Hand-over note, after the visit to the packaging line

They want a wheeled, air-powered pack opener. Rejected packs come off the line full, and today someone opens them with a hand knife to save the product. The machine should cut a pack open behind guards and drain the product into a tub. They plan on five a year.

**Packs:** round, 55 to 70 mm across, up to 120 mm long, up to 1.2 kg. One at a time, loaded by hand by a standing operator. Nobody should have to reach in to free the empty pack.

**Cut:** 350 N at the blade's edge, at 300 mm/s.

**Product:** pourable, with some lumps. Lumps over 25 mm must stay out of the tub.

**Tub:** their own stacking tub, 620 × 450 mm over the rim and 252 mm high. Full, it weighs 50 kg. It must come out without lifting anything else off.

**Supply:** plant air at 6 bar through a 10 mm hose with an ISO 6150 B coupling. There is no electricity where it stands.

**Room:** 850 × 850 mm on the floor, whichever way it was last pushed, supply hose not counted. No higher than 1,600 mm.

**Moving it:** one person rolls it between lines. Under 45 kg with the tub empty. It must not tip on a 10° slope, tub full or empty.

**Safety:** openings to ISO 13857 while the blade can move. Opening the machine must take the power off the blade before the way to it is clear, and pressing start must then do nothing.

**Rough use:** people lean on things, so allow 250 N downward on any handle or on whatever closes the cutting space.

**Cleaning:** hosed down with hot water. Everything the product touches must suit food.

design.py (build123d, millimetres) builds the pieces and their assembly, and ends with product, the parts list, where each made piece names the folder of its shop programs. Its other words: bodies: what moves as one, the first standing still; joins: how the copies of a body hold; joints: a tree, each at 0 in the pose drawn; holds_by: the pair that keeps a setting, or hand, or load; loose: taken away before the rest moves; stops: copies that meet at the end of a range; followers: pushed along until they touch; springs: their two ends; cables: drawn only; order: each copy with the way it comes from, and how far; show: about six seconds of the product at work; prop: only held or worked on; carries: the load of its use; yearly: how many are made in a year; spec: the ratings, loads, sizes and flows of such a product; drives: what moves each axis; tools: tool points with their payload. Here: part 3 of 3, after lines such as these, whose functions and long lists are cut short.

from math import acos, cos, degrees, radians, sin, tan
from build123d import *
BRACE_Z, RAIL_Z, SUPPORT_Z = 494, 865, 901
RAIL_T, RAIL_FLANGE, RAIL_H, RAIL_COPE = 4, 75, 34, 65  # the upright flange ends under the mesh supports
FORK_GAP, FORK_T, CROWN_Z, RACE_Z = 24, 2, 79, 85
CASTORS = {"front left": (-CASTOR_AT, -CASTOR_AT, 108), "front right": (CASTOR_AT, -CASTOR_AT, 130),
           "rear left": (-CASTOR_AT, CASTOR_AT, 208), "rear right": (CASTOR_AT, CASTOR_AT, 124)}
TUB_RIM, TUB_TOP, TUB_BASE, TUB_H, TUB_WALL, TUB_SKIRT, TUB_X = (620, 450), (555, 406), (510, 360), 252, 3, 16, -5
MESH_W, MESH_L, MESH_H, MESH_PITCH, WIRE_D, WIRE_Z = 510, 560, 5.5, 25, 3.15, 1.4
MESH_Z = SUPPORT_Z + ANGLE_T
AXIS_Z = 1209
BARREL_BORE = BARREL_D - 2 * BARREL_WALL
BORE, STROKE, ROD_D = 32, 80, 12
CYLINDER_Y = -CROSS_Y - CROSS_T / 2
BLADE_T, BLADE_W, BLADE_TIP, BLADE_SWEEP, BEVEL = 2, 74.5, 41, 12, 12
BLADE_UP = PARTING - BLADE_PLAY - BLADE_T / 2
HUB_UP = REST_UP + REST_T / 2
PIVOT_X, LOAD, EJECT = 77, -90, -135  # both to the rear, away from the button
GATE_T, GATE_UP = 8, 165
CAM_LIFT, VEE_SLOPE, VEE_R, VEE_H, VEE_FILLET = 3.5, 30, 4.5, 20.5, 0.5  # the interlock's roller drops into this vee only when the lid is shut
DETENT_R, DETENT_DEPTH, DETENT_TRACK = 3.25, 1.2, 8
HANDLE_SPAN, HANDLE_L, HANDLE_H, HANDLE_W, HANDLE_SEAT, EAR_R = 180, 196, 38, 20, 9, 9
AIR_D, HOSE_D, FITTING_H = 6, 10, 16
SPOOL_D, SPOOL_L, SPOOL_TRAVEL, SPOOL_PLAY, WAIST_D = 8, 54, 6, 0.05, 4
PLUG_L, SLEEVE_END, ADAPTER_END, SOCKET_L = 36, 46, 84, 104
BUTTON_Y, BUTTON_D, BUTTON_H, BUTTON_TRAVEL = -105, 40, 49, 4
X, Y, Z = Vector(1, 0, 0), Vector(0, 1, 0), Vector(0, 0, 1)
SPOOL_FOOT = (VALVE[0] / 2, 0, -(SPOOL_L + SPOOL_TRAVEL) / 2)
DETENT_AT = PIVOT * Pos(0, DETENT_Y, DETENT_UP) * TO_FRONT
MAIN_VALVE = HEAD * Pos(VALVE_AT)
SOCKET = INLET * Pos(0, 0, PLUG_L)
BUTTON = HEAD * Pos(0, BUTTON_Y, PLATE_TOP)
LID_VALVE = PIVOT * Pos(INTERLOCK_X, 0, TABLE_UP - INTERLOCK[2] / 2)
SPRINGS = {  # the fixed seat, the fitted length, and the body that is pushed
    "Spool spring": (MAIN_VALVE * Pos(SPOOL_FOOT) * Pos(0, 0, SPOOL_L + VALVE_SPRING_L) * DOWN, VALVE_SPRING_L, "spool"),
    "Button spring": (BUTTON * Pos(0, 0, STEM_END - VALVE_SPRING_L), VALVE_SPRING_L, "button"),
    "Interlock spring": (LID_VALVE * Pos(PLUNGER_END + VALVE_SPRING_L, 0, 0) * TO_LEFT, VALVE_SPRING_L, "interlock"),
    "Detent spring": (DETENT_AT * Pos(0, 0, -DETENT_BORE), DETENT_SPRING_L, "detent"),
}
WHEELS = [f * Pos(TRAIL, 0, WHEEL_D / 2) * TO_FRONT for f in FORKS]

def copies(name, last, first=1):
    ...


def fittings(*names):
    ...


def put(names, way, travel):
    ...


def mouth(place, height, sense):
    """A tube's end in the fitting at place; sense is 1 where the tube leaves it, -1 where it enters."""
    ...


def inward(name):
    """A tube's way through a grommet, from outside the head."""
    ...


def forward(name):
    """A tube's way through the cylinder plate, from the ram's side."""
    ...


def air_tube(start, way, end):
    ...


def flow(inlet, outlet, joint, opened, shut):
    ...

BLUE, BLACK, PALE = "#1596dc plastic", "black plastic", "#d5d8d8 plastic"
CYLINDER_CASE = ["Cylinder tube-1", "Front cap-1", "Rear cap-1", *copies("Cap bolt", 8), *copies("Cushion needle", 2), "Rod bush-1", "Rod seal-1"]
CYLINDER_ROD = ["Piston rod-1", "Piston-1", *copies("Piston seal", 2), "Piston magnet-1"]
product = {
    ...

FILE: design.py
    "joints": [
        {"name": "ram", "type": "slide", "on": "frame", "moves": "ram", "at": [0, CYLINDER_Y, AXIS_Z], "axis": [0, 1, 0], "range": [0, STROKE]},
        {"name": "swing", "type": "hinge", "on": "frame", "moves": "gates", "at": [PIVOT_X, 0, AXIS_Z], "axis": [0, 0, 1], "range": [EJECT, 0],
         "holds_by": ["Detent ball-1", "Cam-1"]},
        {"name": "button", "type": "slide", "on": "frame", "moves": "button", "at": list(BUTTON.position), "axis": [0, 0, -1], "range": [0, BUTTON_TRAVEL]},
        {"name": "spool", "type": "slide", "on": "frame", "moves": "spool", "at": list((MAIN_VALVE * Pos(SPOOL_FOOT)).position), "axis": [0, 0, 1], "range": [0, SPOOL_TRAVEL]},
        {"name": "interlock", "type": "slide", "on": "frame", "moves": "interlock", "at": list(LID_VALVE.position), "axis": [1, 0, 0], "range": [0, CAM_LIFT]},
        {"name": "detent", "type": "slide", "on": "frame", "moves": "detent", "at": list(DETENT_AT.position), "axis": [0, -1, 0], "range": [-DETENT_DEPTH, 0]},
        {"name": "tub", "type": "slide", "on": "frame", "moves": "tub", "at": [TUB_X, 0, RAIL_Z + RAIL_T], "axis": [-1, 0, 0], "range": [0, TUB_TOP[0]], "loose": True},
        {"name": "mesh", "type": "slide", "on": "frame", "moves": "mesh", "at": [0, 0, MESH_Z], "axis": [0, 1, 0], "range": [0, MESH_L], "loose": True},
        *[{"name": f"{name} swivel", "type": "hinge", "on": "frame", "moves": f"{name} fork", "at": [x, y, RACE_Z], "axis": [0, 0, 1]} for name, (x, y, _) in CASTORS.items()],
        *[{"name": f"{name} wheel", "type": "hinge", "on": f"{name} fork", "moves": f"{name} wheel", "at": list(w.position), "axis": list(Plane(w).z_dir)}
          for name, w in zip(CASTORS, WHEELS)],
    ],
    "stops": [
        {"joint": "ram", "at": 0, "between": ["Piston-1", "Rear cap-1"]},
        {"joint": "ram", "at": STROKE, "between": ["Piston-1", "Front cap-1"]},
        {"joint": "swing", "at": 0, "between": ["Cam-1", "Stop pin-1"]},
        {"joint": "swing", "at": EJECT, "between": ["Cam-1", "Stop pin-2"]},
        {"joint": "button", "at": 0, "between": ["Button stem-1", "Button valve-1"]},
        {"joint": "button", "at": BUTTON_TRAVEL, "between": ["Palm button-1", "Button bezel-1"]},
        *[{"joint": "spool", "at": at, "between": ["Valve spool-1", "Main valve-1"]} for at in (0, SPOOL_TRAVEL)],
    ],
    "springs": [{"copy": f"{name}-1", "from": ["frame", list(seat.position)], "to": [body, list((seat * Pos(0, 0, length)).position)]}
                for name, (seat, length, body) in SPRINGS.items()],
    "followers": [
        {"joint": "interlock", "between": ["Interlock plunger-1", "Cam-1"], "toward": -1},
        {"joint": "detent", "between": ["Detent ball-1", "Cam-1"], "toward": 1},
    ],
    "drives": [{"joint": "ram", "by": ["Cylinder tube-1", "Piston-1"], "rated": 482, "peak": 643, "speed": 300}],  # at 6 and 8 bar
    "tools": [{"on": "Blade-1", "at": [0, BLADE_TIP - STROKE, AXIS_Z + BLADE_UP], "payload_kg": 1.2}],
    # There are no electrics. The one supply is plant air, 6 bar, 1.3 normal litres a cycle.
    # Supply: 10 mm hose > self-venting coupling, which isolates the machine > filter-regulator > Y fitting.
    # Power: Y fitting > interlock valve > main valve port 1; port 4 > rear cap (cut); port 2 > front cap (return); ports 3 and 5 > throttle silencers.
    # Signal: Y fitting > button valve > pilot. Letting go of the button vents the pilot, and the blade returns.
    # Guard: the opening lid forces the interlock shut, which vents the cylinder. The blade then moves neither way, whatever button and supply do.
    "cables": [
        # The supply hose plugs into the plant's air main, which is left out
        {"d": HOSE_D, "finish": BLUE, "through": [mouth(SOCKET, SOCKET_L, 1), *[["frame", list(p)] for p in (
            (84, -435, 1207), (107, -465, 1171), (146, -470, 1104), (192, -455, 1016), (226, -430, 925), (238, -400, 827), (208, -370, 760), (129, -350, 701),
            (43, -345, 651), (-31, -345, 591), (-73, -345, 510), (-78, -345, 418), (-46, -345, 326), (25, -342, 256), (125, -335, 214), (230, -322, 220),
            (330, -290, 259), (417, -240, 333), (471, -180, 447), (485, -130, 555), (466, -100, 641))]]},
        air_tube("Y lower", [(80, -160, 1210), (98, -122, 1221), (114, -88, 1245), (119, -58, 1259)], "interlock 1"),
        air_tube("interlock 2", [(135, -60, 1262), (128, -112, 1272), (100, -155, 1280), *inward("power"), (34, -174, 1281), *forward("power"), (30, -222, 1270),
                                 (38, -229, 1247), (43, -231, 1222), (43, -241, 1197), (38, -260, 1184), (22, -292, 1182), (-4, -328, 1180), (-34, -334, 1183),
                                 (-47, -320, 1192), (-44, -299, 1208)], "valve 1"),
        air_tube("valve 4", [(-41, -297, 1187), (-30, -313, 1160), (-3, -320, 1147), (22, -315, 1161), (32, -302, 1195), (29, -300, 1230),
                             (16, -316, 1254), (5, -342, 1269), (3, -360, 1261)], "rear cap"),
        air_tube("valve 2", [(-45, -305, 1219), (-53, -328, 1185), (-43, -343, 1155), (-19, -362, 1140), (8, -380, 1153), (17, -392, 1190),
                             (15, -385, 1231), (20, -345, 1247), (8, -284, 1243), (6, -263, 1263), (4, -231, 1270)], "front cap"),
        air_tube("Y upper", [(84, -159, 1222), (99, -148, 1237), (100, -154, 1257), (80, -166, 1267), *inward("signal"), (20, -166, 1263),
                             (5, -156, 1264)], "button 1"),
        air_tube("button 2", [(6, -166, 1281), *forward("pilot"), (16, -222, 1270), (26, -229, 1247), (30, -230, 1222), (30, -233, 1187),
                              (22, -245, 1156), (7, -258, 1124), (-12, -256, 1111), (-30, -249, 1119), (-39, -246, 1138)], "pilot"),
    ],
    "order": [
        {"put": ["Hoop-1"]},
        put(["Tub rail-1", "Hoop tab-1"], Y, 40),
        put(copies("Side brace", 2) + copies("Mesh support", 2), Y, 40),
        {"group": "rear hoop", "steps": [{"put": ["Hoop-2"]}, put(["Tub rail-2", "Hoop tab-2"], -Y, 40)]},
        put("@rear hoop", Y, 120),
        put(copies("Castor arm", 4), -Z, 50),
        put(copies("Tub rivet", 2), -Z, 20),
        put("Cross bar-1", -Z, 50),
        put(copies("Bar screw", 2), Z, 30),
        put(copies("Bar nut", 2), -Z, 30),
        *[put([f"{part}-{i}" for part in ("Castor stem", "Castor fork", "Wheel centre", "Tyre", *(["Castor brake"] if "front" in name else []))], -Z, 40)
          for i, name in enumerate(CASTORS, 1)],
        {"group": "throat", "steps": [
            {"put": ["Lower throat-1"]},
            put("Blade wiper-1", Z, 20), put("Throat seal-1", Z, 20), put("Upper throat-1", Z, 30), put(copies("Throat screw", 6), Z, 40),
            put("Barrel seal-1", -Z, 20), put("Barrel seal-2", Z, 20)]},
        {"group": "carrier", "steps": [
            {"put": ["Carrier-1"]},
            put("Guide shoe-1", -X, 20), put(copies("Shoe screw", 2), -X, 20),
            put("Guide shoe-2", X, 20), put(copies("Shoe screw", 4, 3), X, 20),
            put("Blade-1", -Z, 20), put(copies("Blade screw", 2), -Z, 20)]},
        {"group": "drive", "steps": [
            {"put": ["Cylinder plate-1"]},
            put(CYLINDER_CASE + CYLINDER_ROD, -Y, 60),
            put(copies("Cylinder screw", 4), Y, 40),
            put(fittings("front cap", "rear cap"), Z, 30),
            put("Rod nut-1", Y, 30), put("Coupling-1", Y, 30), put("@carrier", -Z, 40), put("@throat", Y, 40)]},

        {"group": "main valve", "steps": [
            {"put": ["Main valve-1", "Valve spool-1", "Spool spring-1"]},
            put(fittings("valve 1", "valve 4", "valve 2"), -Y, 20), put(fittings("pilot"), -Z, 20),
            put(copies("Exhaust elbow", 2), Y, 20), put("Throttle silencer-1", -Z, 20), put("Throttle silencer-2", Z, 20)]},
        {"group": "left side", "steps": [{"put": ["Left plate-1"]}, put("@main valve", X, 30), put(copies("Valve washer", 2), X, 20), put(copies("Valve screw", 2), X, 40)]},
        {"group": "lower pivot", "steps": [{"put": ["Pivot block-1"]}, put("Lower sleeve-1", -Z, 30)]},
        {"group": "upper pivot", "steps": [{"put": ["Cam table-1"]}, put(copies("Stop pin", 2), -Z, 30), put("Upper sleeve-1", Z, 30)]},
        {"group": "regulator", "steps": [
            {"put": ["Regulator body-1", "Regulator knob-1", "Filter bowl-1", "Bowl drain-1", "Pressure gauge-1"]},
            put("Y fitting-1", Y, 20)]},
        {"group": "head", "steps": [
            {"put": ["Right plate-1"]},
            put(copies("Grommet", 2), X, 20), put("Rest wiper-1", -X, 20),
            put("@drive", -X, 30), put(copies("Side screw", 12, 11), X, 30),
            put(copies("Barrel block", 2), -X, 120), put("Tie plate-1", -X, 30),
            put(copies("Side screw", 16, 13), X, 30),
            put("@left side", -X, 50), put(copies("Side screw", 10), -X, 30),
            put("Lower barrel-1", -Z, 50), put("Barrel-1", Z, 110), put(copies("Pinch screw", 2), X, 90),
            put("@lower pivot", X, 30), put("@upper pivot", X, 30), put(copies("Front pivot screw", 2) + copies("Rear pivot screw", 2), X, 70),
            put("@regulator", X, 30), put(copies("Regulator screw", 2), X, 50),
            put(copies("Bottom plate", 2), -Z, 120), put(copies("Plate screw", 16, 9), -Z, 30)]},
        {"put": ["@head"], "path": [[0, 0, -120], [0, -700, 0]]},
        {"group": "top plate", "steps": [
            {"put": ["Button valve-1", "Button stem-1", "Button spring-1"]},
            put(fittings("button 1", "button 2"), -Y, 20),
            put("Top plate-1", Z, 60), put("Button bezel-1", Z, 60), put("Palm button-1", Z, 20)]},
        put("@top plate", Z, 130),
        put(copies("Tab washer", 4), Z, 20),
        put(copies("Plate screw", 8) + copies("Tab screw", 4), Z, 30),
        {"group": "rest", "steps": [{"put": ["Rest hub-1"]}, put("Pack rest-1", -Z, 20), put(copies("Rest screw", 3), -Z, 20)]},
        put("@rest", X, 60),
        put("Cam-1", -Z, 20),
        put("Pivot shaft-1", Z, 350),
        put(copies("Cam pin", 2), Y, 40),
        put("Detent holder-1", X, 40), put(copies("Holder screw", 2), X, 50),
        put(["Detent body-1", "Detent ball-1", "Detent spring-1"], Y, 40), put("Detent nut-1", Y, 20),
        {"group": "interlock", "steps": [
            {"put": ["Interlock valve-1", "Interlock plunger-1", "Interlock spring-1"]}, put(fittings("interlock 1", "interlock 2"), -Y, 20)]},
        put("@interlock", X, 60),
        put(copies("Interlock screw", 2), -Z, 45),
        put("Floor gate-1", -Z, 20), put("Gate screw-1", -Z, 30),
        put("Lid-1", Z, 20), put(["Handle-1", *copies("Handle bush", 2)], Z, 20), put(["Lid screw-1", "Handle screw-1"], Z, 50),
        put("Handle washer-1", -Z, 20), put("Handle nut-1", -Z, 20),
        put("Coupling plug-1", -Y, 30),
        put(["Coupling socket-1", "Hose adapter-1", "Hose fitting-1"], -Y, 30),
        {"put": ["Tub-1"], "path": [[0, 0, 5], [-TUB_RIM[0], 0, 0]]},
        put("Mesh-1", Y, 600),
        put("Product lump-1", Z, 30),
    ],
    "show": [
        {"move": {"swing": LOAD}, "seconds": 1},
        {"move": {"swing": 0}, "seconds": 1},
        {"move": {"button": BUTTON_TRAVEL, "spool": SPOOL_TRAVEL}, "seconds": 0.3},
        {"move": {"ram": STROKE}, "seconds": 0.8},
        {"move": {"button": 0, "spool": 0}, "seconds": 0.3},
        {"move": {"ram": 0}, "seconds": 0.8},
        {"move": {"swing": EJECT}, "seconds": 1.2},
        {"move": {"swing": 0}, "seconds": 1.2},
    ],
    "carries": [{"on": ["Tub-1"], "newtons": 490}],
    "spec": {
        "size": [None, None, 1420],
        "grams": 37300,
        "work": [{"drive": "ram", "by": "fluid", "out": "ram", "travel": STROKE, "newtons": 350, "rated": 482}],
        "loads": [
            {"on": "Blade-1", "newtons": 482, "way": [0, -1, 0], "at": [0, BLADE_TIP - STROKE, AXIS_Z + BLADE_UP]},
            {"joint": "ram", "newtons": 643},  # stalled, with the regulator wide open
            {"in": "Cylinder tube-1", "bar": 8},
            {"on": "Handle-1", "newtons": 250, "way": [0, 0, -1], "at": [PIVOT_X - HANDLE_SPAN / 2, 0, AXIS_Z + GATE_UP + GATE_T + HANDLE_H]},
            {"on": "Floor gate-1", "newtons": 250, "way": [0, 0, -1], "at": [0, 0, AXIS_Z - GATE_UP]},
            {"on": "Pack rest-1", "newtons": 250, "way": [0, 0, -1], "at": [BARREL_BORE / 2 - 10, 0, AXIS_Z + HUB_UP]},  # a pack dropped in
        ],
        "flows": [
            flow("valve 1", "valve 4", "spool", SPOOL_TRAVEL, 0),
            flow("valve 1", "valve 2", "spool", 0, SPOOL_TRAVEL),
            flow("button 1", "button 2", "button", BUTTON_TRAVEL, 0),
            flow("interlock 1", "interlock 2", "interlock", 0, CAM_LIFT),
        ],
    },
}
